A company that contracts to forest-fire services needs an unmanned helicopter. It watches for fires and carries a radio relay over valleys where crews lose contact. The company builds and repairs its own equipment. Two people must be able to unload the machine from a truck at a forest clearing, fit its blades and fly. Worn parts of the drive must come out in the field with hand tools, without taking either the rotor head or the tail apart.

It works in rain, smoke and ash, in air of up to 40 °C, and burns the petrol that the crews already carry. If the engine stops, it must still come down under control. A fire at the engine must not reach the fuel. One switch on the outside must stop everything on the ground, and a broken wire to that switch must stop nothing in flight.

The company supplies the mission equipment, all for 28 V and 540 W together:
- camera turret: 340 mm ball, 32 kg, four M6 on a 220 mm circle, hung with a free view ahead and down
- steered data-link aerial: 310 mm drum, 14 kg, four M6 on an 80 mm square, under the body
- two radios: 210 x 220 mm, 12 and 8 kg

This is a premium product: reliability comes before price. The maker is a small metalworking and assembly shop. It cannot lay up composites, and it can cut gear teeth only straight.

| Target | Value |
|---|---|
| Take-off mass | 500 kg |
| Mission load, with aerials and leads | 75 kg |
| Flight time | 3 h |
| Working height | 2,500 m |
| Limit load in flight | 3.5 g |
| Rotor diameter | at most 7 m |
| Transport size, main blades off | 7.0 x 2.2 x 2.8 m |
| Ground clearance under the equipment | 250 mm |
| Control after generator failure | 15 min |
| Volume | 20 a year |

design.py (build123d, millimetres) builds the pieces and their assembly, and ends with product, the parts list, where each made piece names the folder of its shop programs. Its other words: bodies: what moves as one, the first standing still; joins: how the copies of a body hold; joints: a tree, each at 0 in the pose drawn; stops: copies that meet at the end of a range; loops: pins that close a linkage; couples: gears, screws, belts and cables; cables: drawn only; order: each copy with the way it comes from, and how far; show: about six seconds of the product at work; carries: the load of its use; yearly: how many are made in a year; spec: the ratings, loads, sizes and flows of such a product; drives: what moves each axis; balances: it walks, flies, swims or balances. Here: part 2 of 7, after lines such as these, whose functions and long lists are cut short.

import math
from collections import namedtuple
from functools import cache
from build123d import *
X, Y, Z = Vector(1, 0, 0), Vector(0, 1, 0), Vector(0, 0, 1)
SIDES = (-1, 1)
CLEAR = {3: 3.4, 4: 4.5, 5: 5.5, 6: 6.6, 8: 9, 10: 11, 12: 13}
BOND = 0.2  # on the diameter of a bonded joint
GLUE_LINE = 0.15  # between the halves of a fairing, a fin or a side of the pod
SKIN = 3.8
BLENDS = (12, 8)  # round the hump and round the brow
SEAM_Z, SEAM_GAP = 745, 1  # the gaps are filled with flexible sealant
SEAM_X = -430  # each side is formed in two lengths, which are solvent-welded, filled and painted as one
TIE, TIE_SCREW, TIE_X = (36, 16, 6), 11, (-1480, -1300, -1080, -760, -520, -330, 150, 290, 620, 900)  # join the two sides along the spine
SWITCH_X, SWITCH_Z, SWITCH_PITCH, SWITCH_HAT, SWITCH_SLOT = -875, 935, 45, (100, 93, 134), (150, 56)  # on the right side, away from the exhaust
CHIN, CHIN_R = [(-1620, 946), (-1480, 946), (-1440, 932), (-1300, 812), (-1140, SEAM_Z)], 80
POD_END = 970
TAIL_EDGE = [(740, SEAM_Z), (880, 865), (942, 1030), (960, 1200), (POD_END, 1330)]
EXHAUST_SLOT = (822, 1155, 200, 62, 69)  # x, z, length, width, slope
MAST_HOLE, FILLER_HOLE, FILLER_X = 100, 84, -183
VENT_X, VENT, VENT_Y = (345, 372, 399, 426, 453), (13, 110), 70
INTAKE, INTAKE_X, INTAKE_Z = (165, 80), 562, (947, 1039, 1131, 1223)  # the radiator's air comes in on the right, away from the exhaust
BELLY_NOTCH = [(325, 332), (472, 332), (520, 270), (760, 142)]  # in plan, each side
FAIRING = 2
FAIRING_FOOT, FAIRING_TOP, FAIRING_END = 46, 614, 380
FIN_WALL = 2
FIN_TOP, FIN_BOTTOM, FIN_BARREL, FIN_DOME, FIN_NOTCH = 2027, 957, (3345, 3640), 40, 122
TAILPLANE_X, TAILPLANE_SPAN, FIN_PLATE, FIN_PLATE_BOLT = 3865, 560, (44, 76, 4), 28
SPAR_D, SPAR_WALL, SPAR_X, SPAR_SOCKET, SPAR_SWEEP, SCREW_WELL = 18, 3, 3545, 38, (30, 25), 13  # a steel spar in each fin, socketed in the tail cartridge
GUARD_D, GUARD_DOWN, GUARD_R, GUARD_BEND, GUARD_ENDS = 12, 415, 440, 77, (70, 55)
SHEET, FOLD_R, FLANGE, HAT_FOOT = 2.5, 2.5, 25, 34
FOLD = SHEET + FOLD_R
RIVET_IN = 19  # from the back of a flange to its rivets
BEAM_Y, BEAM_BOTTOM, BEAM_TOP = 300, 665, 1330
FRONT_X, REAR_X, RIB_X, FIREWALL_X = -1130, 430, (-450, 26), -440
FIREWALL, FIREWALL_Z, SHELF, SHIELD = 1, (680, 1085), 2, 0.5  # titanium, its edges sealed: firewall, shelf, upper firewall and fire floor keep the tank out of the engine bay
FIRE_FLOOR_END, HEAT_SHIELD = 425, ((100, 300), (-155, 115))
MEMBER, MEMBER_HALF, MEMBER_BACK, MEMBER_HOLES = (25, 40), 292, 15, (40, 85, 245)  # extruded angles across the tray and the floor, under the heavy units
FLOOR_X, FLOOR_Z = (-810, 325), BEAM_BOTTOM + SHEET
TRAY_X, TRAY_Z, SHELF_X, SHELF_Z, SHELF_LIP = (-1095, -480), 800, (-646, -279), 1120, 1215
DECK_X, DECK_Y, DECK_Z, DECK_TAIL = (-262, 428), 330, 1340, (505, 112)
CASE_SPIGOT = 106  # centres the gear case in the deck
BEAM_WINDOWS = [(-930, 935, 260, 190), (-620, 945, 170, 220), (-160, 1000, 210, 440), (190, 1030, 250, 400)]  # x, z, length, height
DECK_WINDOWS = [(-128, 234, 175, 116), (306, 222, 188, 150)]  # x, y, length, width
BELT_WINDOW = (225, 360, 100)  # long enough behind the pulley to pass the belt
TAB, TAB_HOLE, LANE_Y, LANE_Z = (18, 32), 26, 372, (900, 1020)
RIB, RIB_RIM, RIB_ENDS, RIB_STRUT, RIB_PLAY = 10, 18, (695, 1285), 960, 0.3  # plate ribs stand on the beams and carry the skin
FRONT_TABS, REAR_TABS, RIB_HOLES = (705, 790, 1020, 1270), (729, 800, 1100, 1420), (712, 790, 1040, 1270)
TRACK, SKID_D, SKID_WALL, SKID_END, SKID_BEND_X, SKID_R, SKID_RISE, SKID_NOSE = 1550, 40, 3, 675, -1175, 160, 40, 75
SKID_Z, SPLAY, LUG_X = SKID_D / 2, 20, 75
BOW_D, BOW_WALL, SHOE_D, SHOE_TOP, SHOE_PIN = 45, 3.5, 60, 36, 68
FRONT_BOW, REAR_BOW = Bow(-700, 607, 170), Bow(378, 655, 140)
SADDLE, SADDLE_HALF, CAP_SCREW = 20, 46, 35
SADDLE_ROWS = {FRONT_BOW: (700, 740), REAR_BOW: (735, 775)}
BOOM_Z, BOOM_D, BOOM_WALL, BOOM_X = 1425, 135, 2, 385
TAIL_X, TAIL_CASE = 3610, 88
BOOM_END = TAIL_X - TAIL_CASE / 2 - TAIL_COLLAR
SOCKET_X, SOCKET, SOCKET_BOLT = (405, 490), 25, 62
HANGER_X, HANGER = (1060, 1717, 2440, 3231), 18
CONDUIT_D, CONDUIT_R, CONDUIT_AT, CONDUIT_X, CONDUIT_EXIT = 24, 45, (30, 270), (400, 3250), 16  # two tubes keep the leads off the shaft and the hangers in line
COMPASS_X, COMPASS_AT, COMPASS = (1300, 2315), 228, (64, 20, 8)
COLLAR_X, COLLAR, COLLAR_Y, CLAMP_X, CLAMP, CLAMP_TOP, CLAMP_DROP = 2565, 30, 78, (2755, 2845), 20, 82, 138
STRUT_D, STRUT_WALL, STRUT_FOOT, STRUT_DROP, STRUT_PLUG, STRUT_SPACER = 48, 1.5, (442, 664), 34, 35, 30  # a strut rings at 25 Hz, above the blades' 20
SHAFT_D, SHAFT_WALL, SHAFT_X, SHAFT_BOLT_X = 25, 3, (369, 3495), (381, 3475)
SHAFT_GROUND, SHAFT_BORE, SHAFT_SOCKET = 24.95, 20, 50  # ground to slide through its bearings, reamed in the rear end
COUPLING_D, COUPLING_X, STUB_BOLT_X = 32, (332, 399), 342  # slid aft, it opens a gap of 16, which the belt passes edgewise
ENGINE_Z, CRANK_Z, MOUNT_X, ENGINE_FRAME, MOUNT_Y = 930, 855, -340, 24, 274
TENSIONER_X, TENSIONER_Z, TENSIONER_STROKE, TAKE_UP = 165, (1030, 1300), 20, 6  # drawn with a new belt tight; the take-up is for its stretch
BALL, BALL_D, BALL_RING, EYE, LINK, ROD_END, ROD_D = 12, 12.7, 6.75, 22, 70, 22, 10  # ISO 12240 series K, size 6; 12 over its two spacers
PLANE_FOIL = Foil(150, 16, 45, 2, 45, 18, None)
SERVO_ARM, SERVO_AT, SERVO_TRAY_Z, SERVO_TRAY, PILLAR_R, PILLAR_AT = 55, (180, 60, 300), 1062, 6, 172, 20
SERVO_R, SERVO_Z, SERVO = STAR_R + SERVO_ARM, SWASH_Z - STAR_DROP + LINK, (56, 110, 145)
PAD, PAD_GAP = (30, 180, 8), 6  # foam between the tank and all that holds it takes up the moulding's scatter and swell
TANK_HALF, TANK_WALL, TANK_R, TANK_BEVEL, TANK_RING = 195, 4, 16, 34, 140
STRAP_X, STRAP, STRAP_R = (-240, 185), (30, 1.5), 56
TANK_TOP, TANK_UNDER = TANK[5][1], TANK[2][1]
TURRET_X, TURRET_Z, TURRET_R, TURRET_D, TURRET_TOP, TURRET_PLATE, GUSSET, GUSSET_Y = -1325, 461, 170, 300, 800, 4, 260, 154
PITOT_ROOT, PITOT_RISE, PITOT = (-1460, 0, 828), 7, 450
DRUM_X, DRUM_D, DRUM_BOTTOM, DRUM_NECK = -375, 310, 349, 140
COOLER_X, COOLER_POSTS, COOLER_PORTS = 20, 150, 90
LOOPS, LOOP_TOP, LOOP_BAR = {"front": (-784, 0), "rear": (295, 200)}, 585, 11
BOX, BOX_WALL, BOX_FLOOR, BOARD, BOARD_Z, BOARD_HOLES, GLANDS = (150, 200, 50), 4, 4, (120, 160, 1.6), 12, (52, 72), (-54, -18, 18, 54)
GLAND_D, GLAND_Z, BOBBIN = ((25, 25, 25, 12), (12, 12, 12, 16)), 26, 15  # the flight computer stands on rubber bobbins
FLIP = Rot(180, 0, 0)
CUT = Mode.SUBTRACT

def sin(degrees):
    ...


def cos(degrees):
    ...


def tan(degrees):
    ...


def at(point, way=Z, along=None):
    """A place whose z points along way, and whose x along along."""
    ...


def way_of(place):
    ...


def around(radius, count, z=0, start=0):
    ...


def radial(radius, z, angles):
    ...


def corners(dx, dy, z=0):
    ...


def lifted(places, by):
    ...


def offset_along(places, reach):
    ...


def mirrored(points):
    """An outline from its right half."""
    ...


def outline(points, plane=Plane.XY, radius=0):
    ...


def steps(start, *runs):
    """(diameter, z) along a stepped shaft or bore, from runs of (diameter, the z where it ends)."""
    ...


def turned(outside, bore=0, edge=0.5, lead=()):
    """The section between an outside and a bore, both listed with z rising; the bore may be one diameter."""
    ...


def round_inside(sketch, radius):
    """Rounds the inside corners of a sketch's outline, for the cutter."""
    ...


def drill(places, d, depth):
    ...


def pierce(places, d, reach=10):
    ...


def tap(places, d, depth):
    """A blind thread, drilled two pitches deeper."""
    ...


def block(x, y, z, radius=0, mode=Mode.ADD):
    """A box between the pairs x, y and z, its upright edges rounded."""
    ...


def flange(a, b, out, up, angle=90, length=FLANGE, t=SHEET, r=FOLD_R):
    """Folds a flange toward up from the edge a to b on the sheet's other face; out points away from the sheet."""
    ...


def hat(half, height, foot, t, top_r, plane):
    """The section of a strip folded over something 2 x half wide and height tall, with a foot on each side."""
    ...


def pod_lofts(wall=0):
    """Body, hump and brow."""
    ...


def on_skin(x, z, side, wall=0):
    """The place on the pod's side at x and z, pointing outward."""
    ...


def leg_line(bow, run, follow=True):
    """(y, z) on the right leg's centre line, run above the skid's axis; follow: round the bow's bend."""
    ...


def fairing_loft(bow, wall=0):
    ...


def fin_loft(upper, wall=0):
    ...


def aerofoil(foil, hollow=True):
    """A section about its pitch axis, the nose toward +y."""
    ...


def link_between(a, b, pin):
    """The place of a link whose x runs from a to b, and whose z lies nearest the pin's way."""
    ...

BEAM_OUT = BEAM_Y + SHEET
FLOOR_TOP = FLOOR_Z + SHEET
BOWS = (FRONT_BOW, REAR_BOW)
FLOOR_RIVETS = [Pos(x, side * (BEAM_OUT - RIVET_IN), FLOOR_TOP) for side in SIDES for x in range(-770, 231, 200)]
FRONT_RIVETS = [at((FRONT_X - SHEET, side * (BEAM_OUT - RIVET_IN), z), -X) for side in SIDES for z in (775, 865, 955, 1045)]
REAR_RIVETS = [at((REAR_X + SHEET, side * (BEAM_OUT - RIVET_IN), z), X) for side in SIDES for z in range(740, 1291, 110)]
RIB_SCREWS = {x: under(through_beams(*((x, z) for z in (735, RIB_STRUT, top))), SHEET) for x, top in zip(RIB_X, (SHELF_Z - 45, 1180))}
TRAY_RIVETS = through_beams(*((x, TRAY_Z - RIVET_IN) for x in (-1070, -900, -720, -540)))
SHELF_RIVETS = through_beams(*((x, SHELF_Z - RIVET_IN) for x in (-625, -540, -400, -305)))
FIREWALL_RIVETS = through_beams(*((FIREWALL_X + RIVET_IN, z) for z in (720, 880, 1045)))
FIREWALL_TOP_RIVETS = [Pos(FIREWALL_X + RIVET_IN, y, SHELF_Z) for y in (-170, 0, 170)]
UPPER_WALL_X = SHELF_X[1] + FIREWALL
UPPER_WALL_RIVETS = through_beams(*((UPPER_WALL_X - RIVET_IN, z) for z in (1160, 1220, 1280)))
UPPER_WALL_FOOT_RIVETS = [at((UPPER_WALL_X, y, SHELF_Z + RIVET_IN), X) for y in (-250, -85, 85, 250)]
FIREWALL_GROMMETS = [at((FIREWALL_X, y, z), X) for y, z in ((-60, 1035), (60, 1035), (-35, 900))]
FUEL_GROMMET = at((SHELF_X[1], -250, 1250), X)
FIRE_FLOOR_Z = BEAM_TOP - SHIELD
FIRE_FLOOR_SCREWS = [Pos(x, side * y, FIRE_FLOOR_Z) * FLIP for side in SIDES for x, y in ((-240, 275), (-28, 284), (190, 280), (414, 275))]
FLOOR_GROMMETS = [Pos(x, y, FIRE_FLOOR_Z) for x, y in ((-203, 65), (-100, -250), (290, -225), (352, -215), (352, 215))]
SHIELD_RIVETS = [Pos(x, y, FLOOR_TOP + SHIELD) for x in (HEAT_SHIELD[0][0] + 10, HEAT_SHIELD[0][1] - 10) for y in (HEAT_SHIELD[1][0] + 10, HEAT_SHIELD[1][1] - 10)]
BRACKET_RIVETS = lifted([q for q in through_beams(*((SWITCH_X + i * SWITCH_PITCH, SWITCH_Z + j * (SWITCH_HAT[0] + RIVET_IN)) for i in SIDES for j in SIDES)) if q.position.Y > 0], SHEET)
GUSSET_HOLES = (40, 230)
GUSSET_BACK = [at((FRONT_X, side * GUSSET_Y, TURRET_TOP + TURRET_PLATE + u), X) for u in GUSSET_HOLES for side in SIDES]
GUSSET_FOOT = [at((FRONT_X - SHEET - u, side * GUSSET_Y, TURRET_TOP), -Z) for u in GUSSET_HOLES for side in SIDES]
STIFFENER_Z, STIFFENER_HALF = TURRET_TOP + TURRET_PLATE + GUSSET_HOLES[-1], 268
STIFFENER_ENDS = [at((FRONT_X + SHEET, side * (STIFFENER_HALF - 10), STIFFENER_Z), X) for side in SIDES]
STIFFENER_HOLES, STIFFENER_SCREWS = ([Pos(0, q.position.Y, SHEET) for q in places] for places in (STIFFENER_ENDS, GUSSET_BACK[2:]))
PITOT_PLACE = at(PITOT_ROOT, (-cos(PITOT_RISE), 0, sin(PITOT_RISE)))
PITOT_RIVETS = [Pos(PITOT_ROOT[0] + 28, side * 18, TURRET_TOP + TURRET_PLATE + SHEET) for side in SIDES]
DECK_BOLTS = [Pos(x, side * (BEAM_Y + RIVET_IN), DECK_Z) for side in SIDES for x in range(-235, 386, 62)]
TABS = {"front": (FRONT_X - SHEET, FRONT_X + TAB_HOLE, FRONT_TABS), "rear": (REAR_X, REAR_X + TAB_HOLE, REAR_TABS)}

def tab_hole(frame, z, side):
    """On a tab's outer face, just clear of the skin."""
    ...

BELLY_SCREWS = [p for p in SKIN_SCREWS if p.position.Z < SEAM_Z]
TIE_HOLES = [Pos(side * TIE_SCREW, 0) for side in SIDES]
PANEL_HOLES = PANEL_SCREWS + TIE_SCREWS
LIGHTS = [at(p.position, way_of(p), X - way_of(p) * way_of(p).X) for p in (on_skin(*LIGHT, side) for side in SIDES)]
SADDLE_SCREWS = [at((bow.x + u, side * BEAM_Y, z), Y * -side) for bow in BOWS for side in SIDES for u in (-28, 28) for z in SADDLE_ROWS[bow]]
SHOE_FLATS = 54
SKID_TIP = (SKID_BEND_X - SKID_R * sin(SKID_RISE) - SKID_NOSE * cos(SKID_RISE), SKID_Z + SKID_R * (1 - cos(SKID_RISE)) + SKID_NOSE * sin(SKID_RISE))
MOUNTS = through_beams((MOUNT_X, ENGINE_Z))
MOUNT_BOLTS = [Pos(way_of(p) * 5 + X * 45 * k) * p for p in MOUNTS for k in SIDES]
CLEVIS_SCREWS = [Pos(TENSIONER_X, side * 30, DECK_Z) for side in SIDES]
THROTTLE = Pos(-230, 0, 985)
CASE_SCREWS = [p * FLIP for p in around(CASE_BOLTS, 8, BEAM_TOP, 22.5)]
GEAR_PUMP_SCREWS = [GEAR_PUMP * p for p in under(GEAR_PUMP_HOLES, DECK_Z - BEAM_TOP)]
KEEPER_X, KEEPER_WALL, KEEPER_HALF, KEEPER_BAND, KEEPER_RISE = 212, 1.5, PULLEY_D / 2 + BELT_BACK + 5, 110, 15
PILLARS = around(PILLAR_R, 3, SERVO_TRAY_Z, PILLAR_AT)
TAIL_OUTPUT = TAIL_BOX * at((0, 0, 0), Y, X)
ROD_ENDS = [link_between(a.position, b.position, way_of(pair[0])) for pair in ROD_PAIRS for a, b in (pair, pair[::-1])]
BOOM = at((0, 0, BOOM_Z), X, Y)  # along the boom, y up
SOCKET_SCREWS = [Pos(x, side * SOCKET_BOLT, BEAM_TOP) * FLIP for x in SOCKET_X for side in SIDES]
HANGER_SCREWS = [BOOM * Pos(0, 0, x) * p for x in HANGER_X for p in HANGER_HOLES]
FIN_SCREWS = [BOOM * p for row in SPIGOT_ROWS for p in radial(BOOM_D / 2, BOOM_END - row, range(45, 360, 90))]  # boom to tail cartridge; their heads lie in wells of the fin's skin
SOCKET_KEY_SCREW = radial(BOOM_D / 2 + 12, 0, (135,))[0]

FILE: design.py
TAIL_LEAD = (18, -49)  # y and height of the tail servo's lead in the cartridge
SHAFT_BOLTS = [at((SHAFT_BOLT_X[1], 0, BOOM_Z + SHAFT_GROUND / 2))]
COUPLING_BOLTS = [at((x, 0, BOOM_Z + COUPLING_D / 2)) for x in (STUB_BOLT_X, SHAFT_BOLT_X[0])]
POSTS = [Pos(HANGER_X[1], 0, BOOM_Z + BOOM_D / 2), Pos(COLLAR_X, 0, BOOM_Z + CLAMP_TOP), Pos(HANGER_X[3], 0, BOOM_Z + BOOM_D / 2), Pos(CLAMP_X[1], 0, BOOM_Z + CLAMP_TOP)]
LEAD_HOLES = [Pos(p.position.X - 85, 0, BOOM_Z + BOOM_D / 2) for p in POSTS[:3]] + [Pos(CLAMP_X[1] + 85, 0, BOOM_Z + BOOM_D / 2), Pos(COLLAR_X + 45, 0, BOOM_Z - BOOM_D / 2) * FLIP]
COMPASSES = [BOOM * q for x in COMPASS_X for q in radial(BOOM_D / 2, x, (COMPASS_AT,))]
BLADE_AERIAL_SCREWS = [Pos(x, -9, BOOM_Z - CLAMP_DROP - 14) * FLIP for x in (CLAMP_X[0], CLAMP_X[1])]
STRUT_BALL, STRUT_END = 20, 32
STRUT_BALLS = [at((x, side * (y + STRUT_BALL / 2), z), Y * side) for side in SIDES for x, y, z in ((STRUT_FOOT[0], BEAM_OUT + SADDLE + STRUT_SPACER, STRUT_FOOT[1]), (COLLAR_X, COLLAR_Y, BOOM_Z - STRUT_DROP))]
STRUT_ENDS = [link_between(STRUT_BALLS[k].position, STRUT_BALLS[k ^ 1].position, way_of(STRUT_BALLS[k])) for k in range(4)]
RODS, STRUT_PLUGS = offset_along(ROD_ENDS[::2], ROD_END), offset_along(STRUT_ENDS, STRUT_END)
STRUT_LENGTH = (STRUT_BALLS[0].position - STRUT_BALLS[1].position).length - 2 * (STRUT_END + STRUT_PLUG)
SPARS = [at((SPAR_X, 0, BOOM_Z + way * BOOM_D / 2), (sin(sweep), 0, way * cos(sweep)), Y) for way, sweep in zip((1, -1), SPAR_SWEEP)]  # where each leaves the cartridge
SPAR_LENGTHS = ((FIN_TOP + FIN_PLATE[2] - 0.5 - BOOM_Z - BOOM_D / 2) / cos(SPAR_SWEEP[0]), GUARD_DOWN - 2)
FIN_PLATE_PLACE = Pos(SPAR_X + (FIN_TOP + FIN_PLATE[2] / 2 - BOOM_Z - BOOM_D / 2) * tan(SPAR_SWEEP[0]), 0, FIN_TOP)
TAILPLANE_PLACE = at((TAILPLANE_X, -TAILPLANE_SPAN / 2, FIN_TOP + FIN_PLATE[2] + PLANE_FOIL.thick / 2), Y, -Z)
TAILPLANE_SCREWS = [FIN_PLATE_PLACE * Pos(0, side * FIN_PLATE_BOLT, FIN_PLATE[2] + PLANE_FOIL.thick) for side in SIDES]
GUARD_WAY, GUARD_SLOPE = way_of(SPARS[1]), 90 - SPAR_SWEEP[1]
GUARD_START, GUARD_ROOT = (SPARS[1].position + GUARD_WAY * run for run in (GUARD_DOWN - GUARD_ENDS[0], GUARD_DOWN))

STRAP_HALF, STRAP_HEIGHT = TANK_HALF + PAD_GAP, TANK_TOP + PAD_GAP - DECK_Z
STRAP_HOLE = STRAP_HALF + 22
STRAP_BOLTS = [Pos(x, side * STRAP_HOLE, DECK_Z + STRAP[1]) for x in STRAP_X for side in SIDES]
BRIDGE_X, BRIDGE, BRIDGE_HALF, BRIDGE_ROWS = 277, 100, KEEPER_HALF + 1, 33  # it is the belt's guard too
BRIDGE_HEIGHT, BRIDGE_FOOT = TANK_UNDER - PAD_GAP - DECK_Z - SHEET, 34
BRIDGE_HOLES = corners(BRIDGE_ROWS, BRIDGE_HALF + 22)
BRIDGE_BOLTS = [Pos(BRIDGE_X, 0, DECK_Z + SHEET) * q for q in BRIDGE_HOLES]
PADS = [*(Pos(x, 0, SHELF_Z) for x in (-560, -365)), at((SHELF_X[0], 0, SHELF_LIP - 17), X, Z), at((SHELF_X[1], 0, 1250), -X, Z), *(Pos(BRIDGE_X + side * BRIDGE_ROWS, 0, TANK_UNDER - PAD_GAP) for side in SIDES)]
FUEL_OUTLET = at((-560, -TANK_HALF, SHELF_Z + 75), -Y)
TURRET_SCREWS = [Pos(TURRET_X, 0, TURRET_TOP + TURRET_PLATE) * p for p in around(110, 4, 0, 45)]
WINDOWS = [(-48, 22, 84), (50, 30, 64), (30, -52, 40)]  # y, height, diameter
WINDOW_X = 128
DRUM_SCREWS = [Pos(DRUM_X, 0, FLOOR_TOP + SHEET) * p for p in corners(40, 40)]
COOLER_SCREWS = [Pos(COOLER_X, side * COOLER_POSTS, FLOOR_TOP) for side in SIDES]
LOOP_SCREWS = [Pos(x + u, y, FLOOR_TOP) for x, y in LOOPS.values() for u in (-14, 14)]
RADIATOR, RADIATOR_Z, FAN_D, SHROUD, SILENCER_X, SILENCER_Z = (50, 480, 390), 1085, 350, 42, 520, 805  # 1.2 kg/s of air take 30 kW in hover
DUCT, DUCT_X, DUCT_HALF, DUCT_LEFT, DUCT_GAP, DUCT_LIP = 2, 652, 200, -242, 4, 235  # from the intake to the radiator; the rear frame keeps the engine bay's air out of it
DUCT_RIVETS = [at((REAR_X + SHEET + DUCT, y, RADIATOR_Z + side * (DUCT_HALF + RIVET_IN)), X) for side in SIDES for y in range(-220, 221, 110)]
RADIATOR_SCREWS = [at((DUCT_X - DUCT, i * 200, RADIATOR_Z + j * 185), -X) for i in SIDES for j in SIDES]
FAN, FAN_GROMMET = at((DUCT_X + RADIATOR[0], 0, RADIATOR_Z), X, Y), at((REAR_X + SHEET, 256, 835), X)
FAN_HOLES = corners(222, 177, SHROUD)
FAN_SCREWS = [FAN * p for p in FAN_HOLES]
SILENCER_SCREWS = [at((REAR_X, i * 130, SILENCER_Z + j * 30), -X) for i in SIDES for j in SIDES]
TAILPIPE = [Vector(SILENCER_X + 70, -140, SILENCER_Z), Vector(800, -190, SILENCER_Z), Vector(808, -218, 1100), Vector(EXHAUST_SLOT[0] - 2, -259, EXHAUST_SLOT[1] - 4)]  # under the radiator, and up behind its shroud
TAILPIPE_D, TAILPIPE_R = 38, 80
SILENCER_OUTLET = at(TAILPIPE[0], TAILPIPE[1] - TAILPIPE[0]) * Pos(0, 0, -70)
TAILPIPE_RISER = at(TAILPIPE[1], TAILPIPE[2] - TAILPIPE[1])
SWITCHES = STOP_SWITCH, GROUND_SOCKET, MASTER_SWITCH = [at((SWITCH_X + k * SWITCH_PITCH, BEAM_OUT + SWITCH_HAT[1] + SHEET, SWITCH_Z), Y) for k in (-1, 0, 1)]

# Bought boxes, screwed from below: place, size, half pitch of the screws, sockets on top.
Unit = namedtuple("Unit", "place size holes sockets")
UNITS = {"Battery": Unit(Pos(-815, -165, TRAY_Z), (130, 200, 150), (45, 80), [(-35, 20), (-35, 70), (35, -20), (-15, -60)]),
         "Junction box": Unit(Pos(-815, 165, TRAY_Z), (110, 200, 60), (45, 80), [(x, y) for x in (-28, 28) for y in range(-80, 81, 20)] + [(0, -30), (0, 30)]),
         "Relay radio": Unit(Pos(-600, -165, TRAY_Z), (210, 220, 170), (85, 80), [(-80, 80), (-50, -20), (-30, -20), (0, 80), (30, 80)]),
         "Mesh radio": Unit(Pos(-600, 165, TRAY_Z), (210, 220, 120), (85, 80), [(-80, -90), (20, 30), (40, 30)]),
         "Oil tank": Unit(Pos(140, 205, FLOOR_TOP), (130, 130, 260), (35, 35), [(-35, -35), (35, 0)]),
         "Fuel pump": Unit(Pos(-400, -250, SHELF_Z), (150, 80, 60), (55, 25), [(-50, -15), (0, 20), (50, 0)])}
ON_TRAY = list(UNITS)[:4]
UNIT_SCREWS = {name: [unit.place * p * FLIP for p in corners(*unit.holes, -{"Oil tank": SHEET, "Fuel pump": SHELF}.get(name, 2 * SHEET))] for name, unit in UNITS.items()}
TRAY_MEMBERS = [Pos(UNITS[name].place.position.X + side * UNITS[name].holes[0], 0, TRAY_Z - SHEET) * FLIP for name in ON_TRAY[::2] for side in SIDES]
FLOOR_MEMBERS = [Pos(DRUM_X + side * 40, 0, FLOOR_TOP) for side in SIDES]
MEMBER_BOLTS = [p * Pos(0, side * MEMBER_HOLES[2], SHEET) for p in FLOOR_MEMBERS for side in SIDES]
PLUG = (16, 12)
BOXES = [Pos(-992, side * 195, TRAY_Z + BOBBIN * (side > 0)) * Rot(0, 0, -90 * side) for side in SIDES]
BOX_CORNERS = (BOX[0] / 2 - 7, BOX[1] / 2 - 7)
BOX_SCREWS, BOBBIN_SCREWS = ([box * p * FLIP for p in corners(*BOX_CORNERS, TRAY_Z - SHEET - box.position.Z)] for box in BOXES)
GLAND_HOLES = [at((BOX[0] / 2, y, GLAND_Z), X) for y in GLANDS]


# Sockets and hose tails of the engine and the other bought units
ENGINE_FACE = MOUNT_X + ENGINE_FRAME / 2
GENERATOR_SOCKET, IGNITION_SOCKET, STARTER_SOCKET = (at((ENGINE_FACE, y, z), -X) for y, z in ((-35, 900), (50, 900), (-66, 850)))
FUEL_INLET, OIL_INLET, OIL_OUTLET = at((-75, -95, 985), -Y), at((40, 40, CRANK_Z + 95)), at((100, -70, 850), -Y)
WATER_TAILS = [at((30, side * 120, 985), X) for side in SIDES]
HOSE_GROMMETS = [at((REAR_X, y, z), X) for y, z in ((-150, 985), (150, 985), (-160, 1220))]
RADIATOR_TAILS = [at((DUCT_X, q.position.Y, q.position.Z), -X) for q in HOSE_GROMMETS[:2]]
GEAR_OIL_TAILS = [at((DUCT_X, HOSE_GROMMETS[2].position.Y + side * 8, HOSE_GROMMETS[2].position.Z), -X) for side in SIDES]
TURBO, SILENCER_INLET = at((200, 0, 745), X), at((SILENCER_X - 50, 0, 775), -X)
COOLER_CORE = Pos(COOLER_X, 0, 620) * Rot(0, -15, 0)
COOLER_INLET, COOLER_OUTLET = Pos(COOLER_X, -COOLER_PORTS, FLOOR_TOP), COOLER_CORE * at((22.5, COOLER_PORTS, -175), X)
SERVO_SOCKET = Pos(SERVO_R, 85, SERVO_TRAY_Z + SERVO[2])
THROTTLE_SOCKET, TENSIONER_SOCKET = THROTTLE * at((-24, 0, 18), -X), at((TENSIONER_X, -46, 1140), -Z)
TAIL_SERVO_SOCKET = at((TAIL_CASE / 2, 8, -52), -X)
FAN_SOCKET, FAN_RELAY = Pos(170, -135, SHROUD), at((180, 70, 950), Y)

# ---------------------------------------------------------------- Skin

def seam_line(end, drop=0):
    """The seam between panels and belly from the side, as far as x = end."""
    points = [(x - drop * (SEAM_Z < z < CHIN[0][1]), z - drop) for x, z in CHIN]
    with BuildLine() as seam:
        FilletPolyline(*points, (end, SEAM_Z - drop), radius=CHIN_R)
    return seam.wire()


def beside_seam(end, z, drop=0):
    """What lies between the seam and the level z, seen from the side."""
    seam = seam_line(end, drop)
    with BuildSketch(Plane.XZ) as s:
        with BuildLine():
            add(seam)
            Polyline((end, SEAM_Z - drop), (end, z), (CHIN[0][0], z), (CHIN[0][0], CHIN[0][1] - drop))
        make_face()
    return s.sketch


@cache
def pod_body(count, wall=0):
    """The first count of body, hump and brow, blended into one another."""
    if count == 1:
        return pod_lofts(wall)[0]
    body, loft = pod_body(count - 1, wall), pod_lofts(wall)[count - 1]
    whole, before = body.fuse(loft).solid(), body.edges() + loft.edges()
    return whole.fillet(BLENDS[count - 2] + wall, [edge for edge in whole.edges() if min(old.distance_to(edge @ 0.37) for old in before) > 0.05])


def hollow_pod(count):
    """Keeps of the piece only what lies in the skin."""
    add(pod_body(count), mode=Mode.INTERSECT)
    add(pod_body(count, SKIN), mode=CUT)


def on_side(side, right):
    """The right piece, or its mirror image."""
    add(right if side > 0 else right.mirror(Plane.XZ), clean=False)


@cache
def nose_shell():
    with BuildPart() as p:
        extrude(Pos(0, SEAM_GAP / 2, 0) * beside_seam(SEAM_X - GLUE_LINE / 2, 1900), 500, dir=Y)
        hollow_pod(3)
        pierce([s for s in PANEL_HOLES if s.position.X < SEAM_X and s.position.Y > 0], CLEAR[5])
    return p.part


def make_nose_panel(side):
    with BuildPart() as p:
        on_side(side, nose_shell())
        if side > 0:
            with BuildSketch(Plane.XZ):
                with Locations((SWITCH_X, SWITCH_Z)):
                    SlotOverall(*SWITCH_SLOT)
            extrude(amount=500, dir=Y, mode=CUT)
    return p.part


@cache
def side_shell():
    with BuildPart() as p:
        with BuildSketch(Plane.XZ.offset(-SEAM_GAP / 2)):
            with BuildLine():
                Polyline(TAIL_EDGE[-1], (POD_END, 1900), (SEAM_X + GLUE_LINE / 2, 1900), (SEAM_X + GLUE_LINE / 2, SEAM_Z), TAIL_EDGE[0])
                Spline(*TAIL_EDGE)
            make_face()
        extrude(amount=500, dir=Y)
        hollow_pod(2)
        with BuildSketch(Plane.XY.offset(1500)):
            Circle(MAST_HOLE / 2)
            with Locations((FILLER_X, 0)):
                Circle(FILLER_HOLE / 2)
            with Locations(*((x, VENT_Y) for x in VENT_X)):
                SlotOverall(VENT[1], VENT[0], 90)
        extrude(amount=400, mode=CUT)
        pierce([s for s in PANEL_HOLES if s.position.X > SEAM_X and s.position.Y > 0], CLEAR[5])
        pierce([LIGHTS[1]], 8)
    return p.part


def intake_windows():
    with BuildSketch(Plane.XZ) as s:
        with Locations(*((INTAKE_X, z) for z in INTAKE_Z)):
            RectangleRounded(*INTAKE, 12)
    return s.sketch


def make_side_panel(side):
    with BuildPart() as p:
        on_side(side, side_shell())
        if side < 0:
            with BuildSketch(Plane.XZ):
                with Locations(EXHAUST_SLOT[:2]):
                    SlotOverall(*EXHAUST_SLOT[2:])
            extrude(amount=500, dir=-Y, mode=CUT)
        else:
            extrude(intake_windows(), 500, dir=Y, mode=CUT)
    return p.part


def make_seam_tie():
    with BuildPart() as p:
        with BuildSketch():
            Rectangle(*TIE[:2])
        extrude(amount=-TIE[2])
        pierce(TIE_HOLES, 5)
    return p.part


def belly_openings():
    """In plan."""
    with BuildSketch() as s:
        add(outline([*BELLY_NOTCH, *((x, -y) for x, y in reversed(BELLY_NOTCH))]))
        fillet([v for v in s.vertices() if v.X < BELLY_NOTCH[-1][0]], 15)
        for x, y, d in ((TURRET_X, 0, TURRET_D + 10), (DRUM_X, 0, DRUM_NECK + 6), *((COOLER_X, y, 36) for y in (-COOLER_POSTS, -COOLER_PORTS, COOLER_POSTS))):
            with Locations((x, y)):
                Circle(d / 2)
        with Locations(*LOOPS.values()):
            RectangleRounded(52, 30, 12)
        with Locations(*((FRONT_BOW.x, side * (BEAM_OUT + SADDLE / 2)) for side in SIDES)):
            RectangleRounded(2 * SADDLE_HALF + 12, SADDLE + 12, 10)
    return s.sketch


def make_belly():
    with BuildPart() as p:
        extrude(beside_seam(TAIL_EDGE[0][0], 600, SEAM_GAP), 500, both=True)
        hollow_pod(1)
        extrude(belly_openings(), 900, dir=Z, mode=CUT)
        pierce(BELLY_SCREWS, CLEAR[5])
        pierce([PITOT_PLACE * Pos(0, 0, 95)], 20, 45)
    return p.part


@cache
def fairing_shell(bow, half):
    with BuildPart() as p:
        block(sorted((half * GLUE_LINE / 2, half * 200)), (FAIRING_END, TRACK), (FAIRING_FOOT, FAIRING_TOP if bow == REAR_BOW else 700))
        add(fairing_loft(bow), mode=Mode.INTERSECT)
        add(fairing_loft(bow, FAIRING), mode=CUT)
    return p.part


def make_fairing(bow, side, half):
    """The front (half -1) or rear half of a leg's fairing, about the bow's plane."""
    with BuildPart() as p:
        on_side(side, fairing_shell(bow, half))
    return p.part


def fin_barrel(wall=0):
    radius, (start, end) = (BOOM_D + BOND) / 2 + FIN_WALL - wall, FIN_BARREL
    barrel = Solid.make_cylinder(radius, end - start, Plane((start - wall, 0, BOOM_Z), Y, X))
    return barrel.fillet(FIN_DOME - wall, barrel.edges().sort_by(Axis.X)[-1:])


def make_fin_skin(side):
    """One side of both fins and of the barrel that wraps the boom's end."""
    with BuildPart() as p:
        block((FIN_BARREL[0], 4000), sorted((side * GLUE_LINE / 2, side * 100)), (FIN_BOTTOM, FIN_TOP - GLUE_LINE))
        add(fin_barrel().fuse(fin_loft(True), fin_loft(False)), mode=Mode.INTERSECT)
        for room in (fin_barrel(FIN_WALL), fin_loft(True, FIN_WALL), fin_loft(False, FIN_WALL)):
            add(room, mode=CUT)
        pierce([TAIL_OUTPUT], FIN_NOTCH, 100)
        pierce([s for s in FIN_SCREWS if s.position.Y * side > 0], SCREW_WELL, 5)
    return p.part


def make_upper_tip_rib():
    with BuildPart() as p:
        block((3600, 4000), (-30, 30), (FIN_TOP - 25, FIN_TOP))
        add(fin_loft(True, FIN_WALL + BOND), mode=Mode.INTERSECT)
        pierce(SPARS[:1], SPAR_D + 2 * BOND, 700)
    return p.part


def make_lower_tip_rib():
    with BuildPart() as p:
        block((3500, 4000), (-30, 30), (FIN_BOTTOM, FIN_BOTTOM + 70))
        add(fin_loft(False, FIN_WALL + BOND), mode=Mode.INTERSECT)
        pierce(SPARS[1:], SPAR_D + 2 * BOND, 700)
    return p.part


def make_fin_spar(k):
    """The upper one (0) ends level under the tailplane; the lower one takes the guard"""
    length, sweep = SPAR_LENGTHS[k], SPAR_SWEEP[k]
    with BuildPart() as p:
        revolve(turned(steps(-SPAR_SOCKET, (SPAR_D, length + SPAR_D * (k == 0))), SPAR_D - 2 * SPAR_WALL, 0), Axis.Z)
        if k == 0:
            split(bisect_by=Plane((0, 0, length), z_dir=(0, sin(sweep), cos(sweep))), keep=Keep.BOTTOM)
        else:
            drill([Pos(0, 0, length)], GUARD_D + 0.1, GUARD_ENDS[0] + 2)
    return p.part


def make_fin_plate():  # the upper spar is welded into its slot from above
    length, width, thick = FIN_PLATE
    with BuildPart() as p:
        with BuildSketch():
            RectangleRounded(length, width, 8)
            SlotOverall(SPAR_D / cos(SPAR_SWEEP[0]) + thick * tan(SPAR_SWEEP[0]) + 0.3, SPAR_D + 0.3, mode=CUT)
        extrude(amount=thick)
        pierce([Pos(0, side * FIN_PLATE_BOLT) for side in SIDES], CLEAR[6])
    return p.part


def bent(path, d, wall=0):
    with BuildSketch(Plane(path @ 0, z_dir=path % 0)) as s:
        Circle(d / 2)
        if wall:
            Circle(d / 2 - wall, mode=CUT)
    sweep(s.sketch, path)


def make_tail_guard():
    start, root = ((q.X, q.Z) for q in (GUARD_START, GUARD_ROOT))
    with BuildPart() as p:
        with BuildLine(Plane.XZ) as path:
            Line(start, root)
            JernArc(root, (GUARD_WAY.X, GUARD_WAY.Z), GUARD_R, GUARD_BEND)
            PolarLine((root[0] + GUARD_R * (sin(GUARD_SLOPE) + sin(GUARD_BEND - GUARD_SLOPE)), root[1] + GUARD_R * (cos(GUARD_SLOPE) - cos(GUARD_BEND - GUARD_SLOPE))), GUARD_ENDS[1], GUARD_BEND - GUARD_SLOPE)
        bent(path.wire(), GUARD_D)
    return p.part


def make_tailplane():
    with BuildPart() as p:
        extrude(aerofoil(PLANE_FOIL), TAILPLANE_SPAN, dir=Z)
        pierce([TAILPLANE_PLACE.inverse() * s for s in TAILPLANE_SCREWS], CLEAR[6], 20)
    return p.part


# ---------------------------------------------------------------- Frame

RIVET_HOLE, NUT_HOLE, SWITCH_HOLE, PITOT_HOLE = 4.1, 7, 22.3, 10.2
PITOT_BRACKET = (36, 60, 34)  # foot, width, leg


def make_side_beam(side):
    low, top, front, rear, out = BEAM_BOTTOM + FOLD, BEAM_TOP - FOLD, FRONT_X + FOLD, REAR_X - FOLD, Y * side
    spot = lambda x, z, y=BEAM_OUT: (x, side * y, z)
    with BuildPart() as p:
        with BuildSketch(Plane.XZ.offset(-side * BEAM_Y)):
            Polygon((front, 745), (-815, low), (255, low), (335, 705), (rear, 705), (rear, top), (-275, top), (-700, 1165), (front, 1075), align=None)
            for x, z, length, height in BEAM_WINDOWS:
                with Locations((x, z)):
                    RectangleRounded(length, height, 70, mode=CUT)
        extrude(amount=SHEET, dir=out)
        flange(spot(DECK_X[0], top, BEAM_Y), spot(rear - 15, top, BEAM_Y), Z, out)
        flange(spot(-800, low), spot(248, low), -Z, -out)
        flange(spot(front, 755), spot(front, 1065), -X, -out)
        flange(spot(rear, 720), spot(rear, top - 15), X, -out)
        mine = lambda places: [q for q in places if q.position.Y * side > 0]
        pierce(mine(FLOOR_RIVETS + FRONT_RIVETS + REAR_RIVETS + TRAY_RIVETS + SHELF_RIVETS + FIREWALL_RIVETS + UPPER_WALL_RIVETS + BRACKET_RIVETS), RIVET_HOLE)
        pierce(mine(sum(RIB_SCREWS.values(), [])), CLEAR[5])
        pierce(mine(DECK_BOLTS + SADDLE_SCREWS + MOUNT_BOLTS), CLEAR[8], 15)
        pierce(mine(MOUNTS), 51)
    return p.part


def tab_root(frame, z, side):
    """Where a skin tab leaves its frame: the edge's lower and upper end, its way out, its angle and its length."""
    x, face = TABS[frame][0], tab_hole(frame, z, side)
    point, normal = face.position, way_of(face)
    out, ahead = Vector(0, normal.Y, normal.Z).normalized(), x + FOLD - point.X
    centre = point + X * ahead - out * ((FOLD + ahead * normal.X) / out.dot(normal))
    edge, run = X.cross(out) * (side * TAB[0] / 2), (X - normal * normal.X).normalized()
    return centre - X * FOLD - edge, centre - X * FOLD + edge, out, math.degrees(math.acos(-normal.X)), (point - centre).dot(run) + 11


def tabbed(frame, below, above):
    """A frame's plate, from the corners below its tabs on the right round to those above them, and the tabs."""
    x, _, heights = TABS[frame]
    half = [*below, *((q.Y, q.Z) for z in heights for q in tab_root(frame, z, 1)[:2]), *above]
    extrude(outline(mirrored(half), Plane.YZ.offset(x)), SHEET, dir=X)
    for z in heights:
        a, b, out, angle, length = tab_root(frame, z, 1)
        for side in SIDES:
            flange(*(Vector(q.X, q.Y * side, q.Z) for q in (a, b, out)), X, angle, length)
            pierce([tab_hole(frame, z, side)], NUT_HOLE, 5)


def window(x, y, z, width, height, radius):
    with BuildSketch(Plane.YZ.offset(x)) as s:
        with Locations((y, z)):
            RectangleRounded(width, height, radius)
    extrude(s.sketch, 2 * SHEET, both=True, mode=CUT)


def make_front_frame():
    with BuildPart() as p:
        tabbed("front", [(180, 670)], [(60, 1295)])
        for y, z, width, height in ((0, 960, 200, 230), (0, 1180, 300, 130), (0, 735, 330, 70), (-218, 920, 70, 240), (218, 920, 70, 240)):
            window(FRONT_X, y, z, width, height, 30)
        pierce(FRONT_RIVETS + STIFFENER_ENDS, RIVET_HOLE)
        pierce(GUSSET_BACK, CLEAR[5])
    return p.part


def angle_bar(half):
    """Its holes stand on the y axis, in the short leg."""
    back, (short, long) = -MEMBER_BACK, MEMBER
    extrude(outline([(back, 0), (back + short, 0), (back + short, SHEET), (back + SHEET, SHEET), (back + SHEET, long), (back, long)], Plane.XZ), half, both=True)


def make_stiffener():
    """Takes the gussets' pull across the front frame to the beams."""
    with BuildPart() as p:
        angle_bar(STIFFENER_HALF)
        pierce(STIFFENER_HOLES, RIVET_HOLE)
        pierce(STIFFENER_SCREWS, CLEAR[5])
    return p.part


def make_rear_frame():
    with BuildPart() as p:
        tabbed("rear", [(295, 705)], [(160, 1440), (DECK_TAIL[1] + 12, BEAM_TOP)])
        window(REAR_X, 0, SILENCER_Z - 20, 210, 110, 24)
        pierce(REAR_RIVETS + DUCT_RIVETS, RIVET_HOLE)
        pierce(SILENCER_SCREWS, CLEAR[6])
        pierce(HOSE_GROMMETS, 44)
        pierce([FAN_GROMMET], 16)
    return p.part


def make_intake_duct():
    """Roof, back and floor, open toward the intake; their right edges follow the skin."""
    fold, front = DUCT + FOLD_R, REAR_X + SHEET
    near, far = front + fold, DUCT_X - fold
    edge = lambda x, z: round(on_skin(x, z, 1, SKIN).position.Y - DUCT_GAP)
    back = [(edge(DUCT_X, RADIATOR_Z + side * (DUCT_HALF + DUCT)), RADIATOR_Z + side * (DUCT_HALF - FOLD_R)) for side in SIDES]
    with BuildPart() as p:
        with BuildSketch(Plane.YZ.offset(DUCT_X - DUCT)):
            with BuildLine():
                ThreePointArc(back[0], (edge(DUCT_X, RADIATOR_Z), RADIATOR_Z), back[1])
                Polyline(back[1], *((DUCT_LEFT, z) for _, z in back[::-1]), back[0])
            make_face()
        extrude(amount=DUCT, dir=X)
        for side, (right, z) in zip(SIDES, back):
            inside = RADIATOR_Z + side * DUCT_HALF
            flange((DUCT_X, DUCT_LEFT, z), (DUCT_X, right, z), Z * side, -X, length=far - near, t=DUCT)
            extrude(outline([(far, right), *((x, edge(x, inside + side * DUCT)) for x in (INTAKE_X, near)), (near, right)], Plane.XY.offset(inside)), DUCT, dir=Z * side)
            flange((near, -DUCT_LIP, inside), (near, DUCT_LIP, inside), -X, Z * side, t=DUCT)
        window(DUCT_X, 0, RADIATOR_Z, RADIATOR[1] - 30, RADIATOR[2] - 40, 24)
        pierce(DUCT_RIVETS, RIVET_HOLE, 5)
        pierce(RADIATOR_SCREWS, CLEAR[6])
    return p.part


def make_duct_wall():
    """Shuts the duct's left side, and carries the radiator's weight to the frame."""
    with BuildPart() as p:
        half = DUCT_HALF + 2 * DUCT
        block((REAR_X + SHEET + 0.5, DUCT_X), (RADIATOR_Z - half, RADIATOR_Z + half), (0, DUCT), 4)
    return p.part


def rib_holes(x, side):
    """The mouths of a rib's threads: toward the skin, and toward the beam."""
    return lifted([on_skin(x, z, side, SKIN) for z in RIB_HOLES], -RIB_PLAY), lifted([q for q in RIB_SCREWS[x] if q.position.Y * side > 0], -SHEET)


def make_rib(x, side):
    """Its outer edge follows the skin; the looms run through its windows."""
    low, high = RIB_ENDS
    spots = [min((on_skin(x + face * RIB / 2, z, 1, SKIN) for face in SIDES), key=lambda q: q.position.Y) for z in (low, 715, 745, 790, 860, 950, 1050, 1170, high)]
    with BuildPart() as p:
        for inset, mode in ((0, Mode.ADD), (RIB_RIM, CUT)):
            with BuildSketch(Plane.YZ.offset(x)) as s:
                with BuildLine():
                    edge = Spline(*((side * q.position.Y, q.position.Z) for q in lifted(spots, -RIB_PLAY - inset)))
                    Polyline(edge @ 1, (side * (BEAM_OUT + inset), (edge @ 1).Y), (side * (BEAM_OUT + inset), (edge @ 0).Y), edge @ 0)
                make_face()
                if inset:
                    with Locations(*((0, z) for z in (low, RIB_STRUT, high))):
                        Rectangle(4 * BEAM_OUT, 2 * RIB_RIM, mode=CUT)
                    fillet(s.vertices(), 10)
            extrude(amount=RIB / 2, both=True, mode=mode)
        outer, inner = rib_holes(x, side)
        tap(lifted(outer, 1), 5, 14.5)
        tap(inner, 5, 11.5)
    return p.part


def cross_panel(ends, level, out, up, t=SHEET):
    """A panel between the beams, from end to end along out, its back at level and its two flanges folded toward up."""
    half, face = BEAM_Y - t - FOLD_R, up * -level if up.dot(Vector(1, 1, 1)) < 0 else up * level
    corner = lambda side, end: face + Y * (side * half) + out * end
    add(Solid.extrude(Face(Wire.make_polygon([corner(-1, ends[0]), corner(1, ends[0]), corner(1, ends[1]), corner(-1, ends[1])])), up * t))
    for side in SIDES:
        flange(corner(side, ends[0]), corner(side, ends[1]), Y * side, up, t=t)


def make_avionics_tray():
    with BuildPart() as p:
        cross_panel(TRAY_X, TRAY_Z, X, -Z)
        block((FRONT_X, TRAY_X[0]), (-170, 170), (TRAY_Z - SHEET, TRAY_Z))  # takes the gussets' push
        pierce(TRAY_RIVETS, RIVET_HOLE)
        pierce(BOX_SCREWS + BOBBIN_SCREWS, CLEAR[5])
        pierce([s for name in ON_TRAY for s in UNIT_SCREWS[name]], CLEAR[6])
        pierce([Pos(x, 0, TRAY_Z) for x in (-990, -600)], 80)
        pierce(lifted(LOOP_SCREWS[:2], TRAY_Z - FLOOR_TOP), 12)  # let the front aerial's screws and their driver through
    return p.part


def make_cross_member():
    with BuildPart() as p:
        angle_bar(MEMBER_HALF)
        pierce([Pos(0, side * y) for side in SIDES for y in MEMBER_HOLES], CLEAR[6])
        pierce([Pos()], 12)
    return p.part

def make_tank_shelf():
    """A lip in front and a flange behind stiffen it, and the firewall props its middle."""
    front, rear, under = SHELF_X[0] + FOLD_R, SHELF_X[1] - SHELF - FOLD_R, SHELF_Z - SHELF
    with BuildPart() as p:
        cross_panel((front, rear), SHELF_Z, X, -Z, SHELF)
        flange((front, -MEMBER_HALF, under), (front, MEMBER_HALF, under), -X, Z, length=SHELF_LIP - SHELF_Z - FOLD_R, t=SHELF)
        flange((rear, -MEMBER_HALF, under), (rear, MEMBER_HALF, under), X, Z, t=SHELF)
        pierce(SHELF_RIVETS + FIREWALL_TOP_RIVETS + UPPER_WALL_FOOT_RIVETS, RIVET_HOLE)
        pierce(UNIT_SCREWS["Fuel pump"], CLEAR[6])
    return p.part


def make_firewall():
    top = SHELF_Z - SHELF - FIREWALL - FOLD_R
    with BuildPart() as p:
        cross_panel(FIREWALL_Z, FIREWALL_X, Z, X, FIREWALL)
        block((FIREWALL_X, FIREWALL_X + FIREWALL), (-MEMBER_HALF, MEMBER_HALF), (FLOOR_TOP + 1, top))
        flange((FIREWALL_X, -MEMBER_HALF, top), (FIREWALL_X, MEMBER_HALF, top), Z, X, t=FIREWALL)
        pierce(FIREWALL_RIVETS + FIREWALL_TOP_RIVETS, RIVET_HOLE)
        pierce(FIREWALL_GROMMETS, 44)
    return p.part


def make_upper_firewall():
    top = FIRE_FLOOR_Z - FIREWALL - FOLD_R
    with BuildPart() as p:
        cross_panel((SHELF_Z + 30, 1305), UPPER_WALL_X, Z, -X, FIREWALL)
        block((SHELF_X[1], UPPER_WALL_X), (-MEMBER_HALF, MEMBER_HALF), (SHELF_Z + 5, top))
        flange((SHELF_X[1], -MEMBER_HALF, top), (SHELF_X[1], MEMBER_HALF, top), Z, X, length=11, t=FIREWALL)
        pierce(UPPER_WALL_RIVETS + UPPER_WALL_FOOT_RIVETS, RIVET_HOLE)
        pierce([FUEL_GROMMET], 16)
    return p.part


def make_fire_floor():
    """Shuts the deck's windows from below."""
    with BuildPart() as p:
        block((UPPER_WALL_X + 2, FIRE_FLOOR_END), (3 - BEAM_Y, BEAM_Y - 3), (FIRE_FLOOR_Z, BEAM_TOP), 5)
        block(BELT_WINDOW[:2], (-BELT_WINDOW[2], BELT_WINDOW[2]), (FIRE_FLOOR_Z, BEAM_TOP), 4, CUT)
        block((TENSIONER_X - 15, TENSIONER_X + 15), (-39, 39), (FIRE_FLOOR_Z, BEAM_TOP), 2, CUT)
        for places, d in (([Pos(0, 0, BEAM_TOP)], CASE_SPIGOT + 2), (CASE_SCREWS + SOCKET_SCREWS[:2] + GEAR_PUMP_SCREWS, 15), (lifted(PILLARS, BEAM_TOP - SERVO_TRAY_Z), 24),
                          (STRAP_BOLTS + BRIDGE_BOLTS, 8), (FIRE_FLOOR_SCREWS, CLEAR[5]), (FLOOR_GROMMETS, 44)):
            pierce(places, d, 15)
    return p.part


def make_heat_shield():
    """Between the turbocharger and the belly."""
    with BuildPart() as p:
        block(*HEAT_SHIELD, (FLOOR_TOP, FLOOR_TOP + SHIELD), 10)
        pierce(SHIELD_RIVETS, RIVET_HOLE)
    return p.part


def make_switch_bracket():
    half, height, width = SWITCH_HAT
    with BuildPart() as p:
        extrude(hat(half, height, HAT_FOOT, SHEET, FOLD_R, Plane((SWITCH_X, BEAM_OUT, SWITCH_Z), -Z, X)), width / 2, both=True)
        pierce(BRACKET_RIVETS, RIVET_HOLE)
        pierce(SWITCHES, SWITCH_HOLE)
    return p.part


def make_floor():
    with BuildPart() as p:
        block(FLOOR_X, (FOLD - BEAM_OUT + 1, BEAM_OUT - FOLD - 1), (FLOOR_Z, FLOOR_TOP), 10)
        for x, y, length, width in ((-600, -135, 250, 220), (-600, 135, 250, 220), (-160, -135, 250, 220), (-160, 135, 250, 220), (200, -20, 170, 240)):
            block((x - length / 2, x + length / 2), (y - width / 2, y + width / 2), (FLOOR_Z, FLOOR_TOP), 60, CUT)
        pierce(FLOOR_RIVETS + SHIELD_RIVETS, RIVET_HOLE)
        pierce(DRUM_SCREWS + LOOP_SCREWS + UNIT_SCREWS["Oil tank"] + MEMBER_BOLTS, CLEAR[6])
        pierce(COOLER_SCREWS, CLEAR[8])
        pierce([Pos(x, y, FLOOR_Z) for x, y in ((COOLER_X, -COOLER_PORTS), (DRUM_X, 0))], 30)
        pierce([Pos(x, y, FLOOR_Z) for x, y in LOOPS.values()], 12)
    return p.part


GUSSET_THREADS = [q for u in GUSSET_HOLES for q in (at((u, 0, 0), -Y), at((0, u, 0), -X))]


def make_gusset():
    with BuildPart() as p:
        with BuildSketch():
            add(outline([(0, 0), (GUSSET, 0), (GUSSET, RIB_RIM), (RIB_RIM, GUSSET), (0, GUSSET)]))
            add(outline([(RIB_RIM, RIB_RIM), (GUSSET - 26, RIB_RIM), (RIB_RIM, GUSSET - 26)], radius=12), mode=CUT)
        extrude(amount=RIB / 2, both=True)
        tap(GUSSET_THREADS, 5, 11.5)
    return p.part


def make_turret_plate():
    back, half = FRONT_X - SHEET - 1, GUSSET_Y + RIB
    with BuildPart() as p:
        extrude(outline([(back, -half), (back, half), (back - GUSSET, half), (PITOT_ROOT[0] - 5, 50), (PITOT_ROOT[0] - 5, -50), (back - GUSSET, -half)], Plane.XY.offset(TURRET_TOP), 10), TURRET_PLATE, dir=Z)
        pierce(PITOT_RIVETS, RIVET_HOLE)
        pierce(GUSSET_FOOT, CLEAR[5])
        pierce(TURRET_SCREWS, CLEAR[6])
        pierce([Pos(TURRET_X, 0, TURRET_TOP)], 120)
    return p.part


def pitot_fold():
    """Where the bracket's foot leaves the turret plate."""
    z, normal = TURRET_TOP + TURRET_PLATE, way_of(PITOT_PLACE)
    return PITOT_ROOT[0] + (FOLD + (z + FOLD - PITOT_ROOT[2]) * normal.Z) / -normal.X, z


def make_pitot_bracket():
    (foot, width, leg), (edge, z) = PITOT_BRACKET, pitot_fold()
    with BuildPart() as p:
        block((edge, edge + foot), (-width / 2, width / 2), (z, z + SHEET))
        flange((edge, -width / 2, z), (edge, width / 2, z), -X, Z, 90 + PITOT_RISE, leg)
        pierce(PITOT_RIVETS, RIVET_HOLE, 4)
        pierce([PITOT_PLACE], PITOT_HOLE)
    return p.part


def make_deck():
    (front, rear), (tail, half) = DECK_X, DECK_TAIL
    with BuildPart() as p:
        right = [(front, DECK_Y), (rear - 25, DECK_Y), (rear, DECK_Y - 25), (rear, half), (tail, half)]
        with BuildSketch(Plane.XY.offset(BEAM_TOP)):
            add(outline([*right, *((x, -y) for x, y in reversed(right))], radius=11))
            for x, y, length, width in DECK_WINDOWS:
                with Locations((x, y), (x, -y)):
                    RectangleRounded(length, width, 25, mode=CUT)
            with Locations((-200, 0)):
                RectangleRounded(64, 270, 25, mode=CUT)
            with Locations((sum(BELT_WINDOW[:2]) / 2, 0)):
                RectangleRounded(BELT_WINDOW[1] - BELT_WINDOW[0], 2 * BELT_WINDOW[2], 12, mode=CUT)
            Circle(CASE_SPIGOT / 2, mode=CUT)
        extrude(amount=DECK_Z - BEAM_TOP)
        pierce(DECK_BOLTS, 8, 15)
        pierce(CASE_SCREWS + SOCKET_SCREWS + CLEVIS_SCREWS + [Pos(0, 0, DECK_Z - SERVO_TRAY_Z) * q for q in PILLARS], CLEAR[8], 15)
        pierce(GEAR_PUMP_SCREWS, CLEAR[6], 15)
        pierce(STRAP_BOLTS + BRIDGE_BOLTS, 6, 15)
        pierce(FIRE_FLOOR_SCREWS, 5, 15)
    return p.part


# ---------------------------------------------------------------- Landing gear

def bow_corners(bow):
    right = [leg_line(bow, SHOE_TOP), (TRACK / 2 - (bow.z - SKID_Z) * tan(SPLAY), bow.z)]
    return [(0, y, z) for y, z in mirrored(right)]


def make_bow(bow):
    with BuildPart() as p:
        with BuildLine() as path:
            FilletPolyline(*bow_corners(bow), radius=bow.radius)
        bent(path.wire(), BOW_D, BOW_WALL)
        pierce([at((0, side * leg_line(bow, SHOE_PIN)[0], leg_line(bow, SHOE_PIN)[1]), X) for side in SIDES], 8.2, BOW_D)
    return p.part


def make_saddle(bow):
    rows = [z - bow.z for z in SADDLE_ROWS[bow]]
    foot = Vector(STRUT_FOOT[0] - bow.x, STRUT_FOOT[1] - bow.z)
    lug = [(SADDLE_HALF + 2, 0.5), (foot.X - 2, -8), (foot.X + 12, -8), (foot.X + 18, 0), (foot.X + 18, foot.Y + 10), (SADDLE_HALF - 4, foot.Y + 36)]
    with BuildPart() as p:
        with BuildSketch() as s:
            Polygon((-SADDLE_HALF, 0.5), *(lug if bow == REAR_BOW else [(SADDLE_HALF, 0.5), (SADDLE_HALF, 40)]), (40, rows[1] + 12), (-40, rows[1] + 12), (-SADDLE_HALF, 40), align=None)
            if bow == REAR_BOW:
                round_inside(s, 6.5)
            Circle(BOW_D / 2, mode=CUT)
            with Locations((0, (rows[1] + 50) / 2)):
                SlotOverall(rows[1] - 40, 30, 90, mode=CUT)
        extrude(amount=SADDLE / 2, both=True)
        pierce([Pos(u, z) for u in (-28, 28) for z in rows], 8, SADDLE)
        tap([at((u * CAP_SCREW, 0.5, 0), -Y) for u in SIDES], 8, 20)
        if bow == REAR_BOW:
            pierce([Pos(foot)], 10, SADDLE)
    return p.part


@cache
def make_saddle_cap():
    with BuildPart() as p:
        with BuildSketch() as s:
            with Locations((0, -7.25)):
                Rectangle(2 * SADDLE_HALF - 2, 13.5)
            Circle(BOW_D / 2 + 7)
            with Locations((0, 49.5)):
                Rectangle(100, 100, mode=CUT)
            round_inside(s, 3.2)
            Circle(BOW_D / 2, mode=CUT)
        extrude(amount=SADDLE / 2, both=True)
        pierce([at((u * CAP_SCREW, 0, 0), Y) for u in SIDES], CLEAR[8], 14.5)
    return p.part


@cache
def make_shoe():
    spigot = BOW_D - 2 * BOW_WALL - 0.2
    with BuildPart() as p:
        revolve(turned(steps(-11, (SHOE_D, SHOE_TOP), (spigot, SHOE_PIN + 28)), lead=[spigot]), Axis.Z)
        with BuildSketch(Plane.YZ):
            with Locations((0, -15)):
                SlotCenterToCenter(30, SKID_D + 0.1, 90)
            with Locations(*((side * (SHOE_FLATS / 2 + 10), 0) for side in SIDES)):
                Rectangle(20, 2 * SHOE_TOP)
        extrude(amount=SHOE_D, both=True, mode=CUT)
        pierce([at((0, 0, 0), Y), at((0, 0, SHOE_PIN), X)], 8.2, SHOE_D)
    return p.part


def skid_corners():
    return [(SKID_END, 0, 0), (SKID_BEND_X - SKID_R * tan(SKID_RISE / 2), 0, 0), (SKID_TIP[0], 0, SKID_TIP[1] - SKID_Z)]


def make_skid(side):
    with BuildPart() as p:
        with BuildLine() as path:
            FilletPolyline(*skid_corners(), radius=SKID_R)
        bent(path.wire(), SKID_D, SKID_WALL)
        pierce([at((bow.x, 0, 0), (0, cos(SPLAY), side * sin(SPLAY))) for bow in BOWS], 8.2, SKID_D)
    return p.part


def make_wheel_lug():
    with BuildPart() as p:
        with BuildSketch() as s:
            Polygon((-45, 0), (45, 0), (45, 8), (0, 85), (-45, 8), align=None)
            fillet(s.vertices().sort_by(Axis.Y)[-1], 14)
            with Locations((0, 42)):
                Circle(10, mode=CUT)
        extrude(amount=2.5, both=True)
    return p.part


# ---------------------------------------------------------------- Boom

BOOM_HOLES = ((HANGER_SCREWS, CLEAR[5]), (FIN_SCREWS, 6.1), (POSTS[0:3:2], CLEAR[8]), (LEAD_HOLES, 16), (COMPASSES, 9),
              ([BOOM * Pos(0, 0, x) * SOCKET_KEY_SCREW * Pos(0, 0, -12) for x in SOCKET_X], 6.1))


def make_boom():
    with BuildPart() as p:
        revolve(turned(steps(BOOM_X, (BOOM_D, BOOM_END)), BOOM_D - 2 * BOOM_WALL, 0), Axis.Z)
        for places, d in BOOM_HOLES:
            pierce([BOOM.inverse() * q for q in places], d)
    return p.part


CONDUIT_EXITS = [[q for hole in LEAD_HOLES if hole.position.Z * way > BOOM_Z * way for q in radial(CONDUIT_D / 2, hole.position.X, (toward,))] for way, toward in ((1, 150), (-1, 270))]
CONDUIT_EXITS[1] += [q for x in COMPASS_X for q in radial(CONDUIT_D / 2, x, (180,))]


def make_conduit(k):
    with BuildPart() as p:
        revolve(turned(steps(CONDUIT_X[0], (CONDUIT_D, CONDUIT_X[1])), CONDUIT_D - 2, 0), Axis.Z)
        pierce(CONDUIT_EXITS[k], CONDUIT_EXIT)
    return p.part
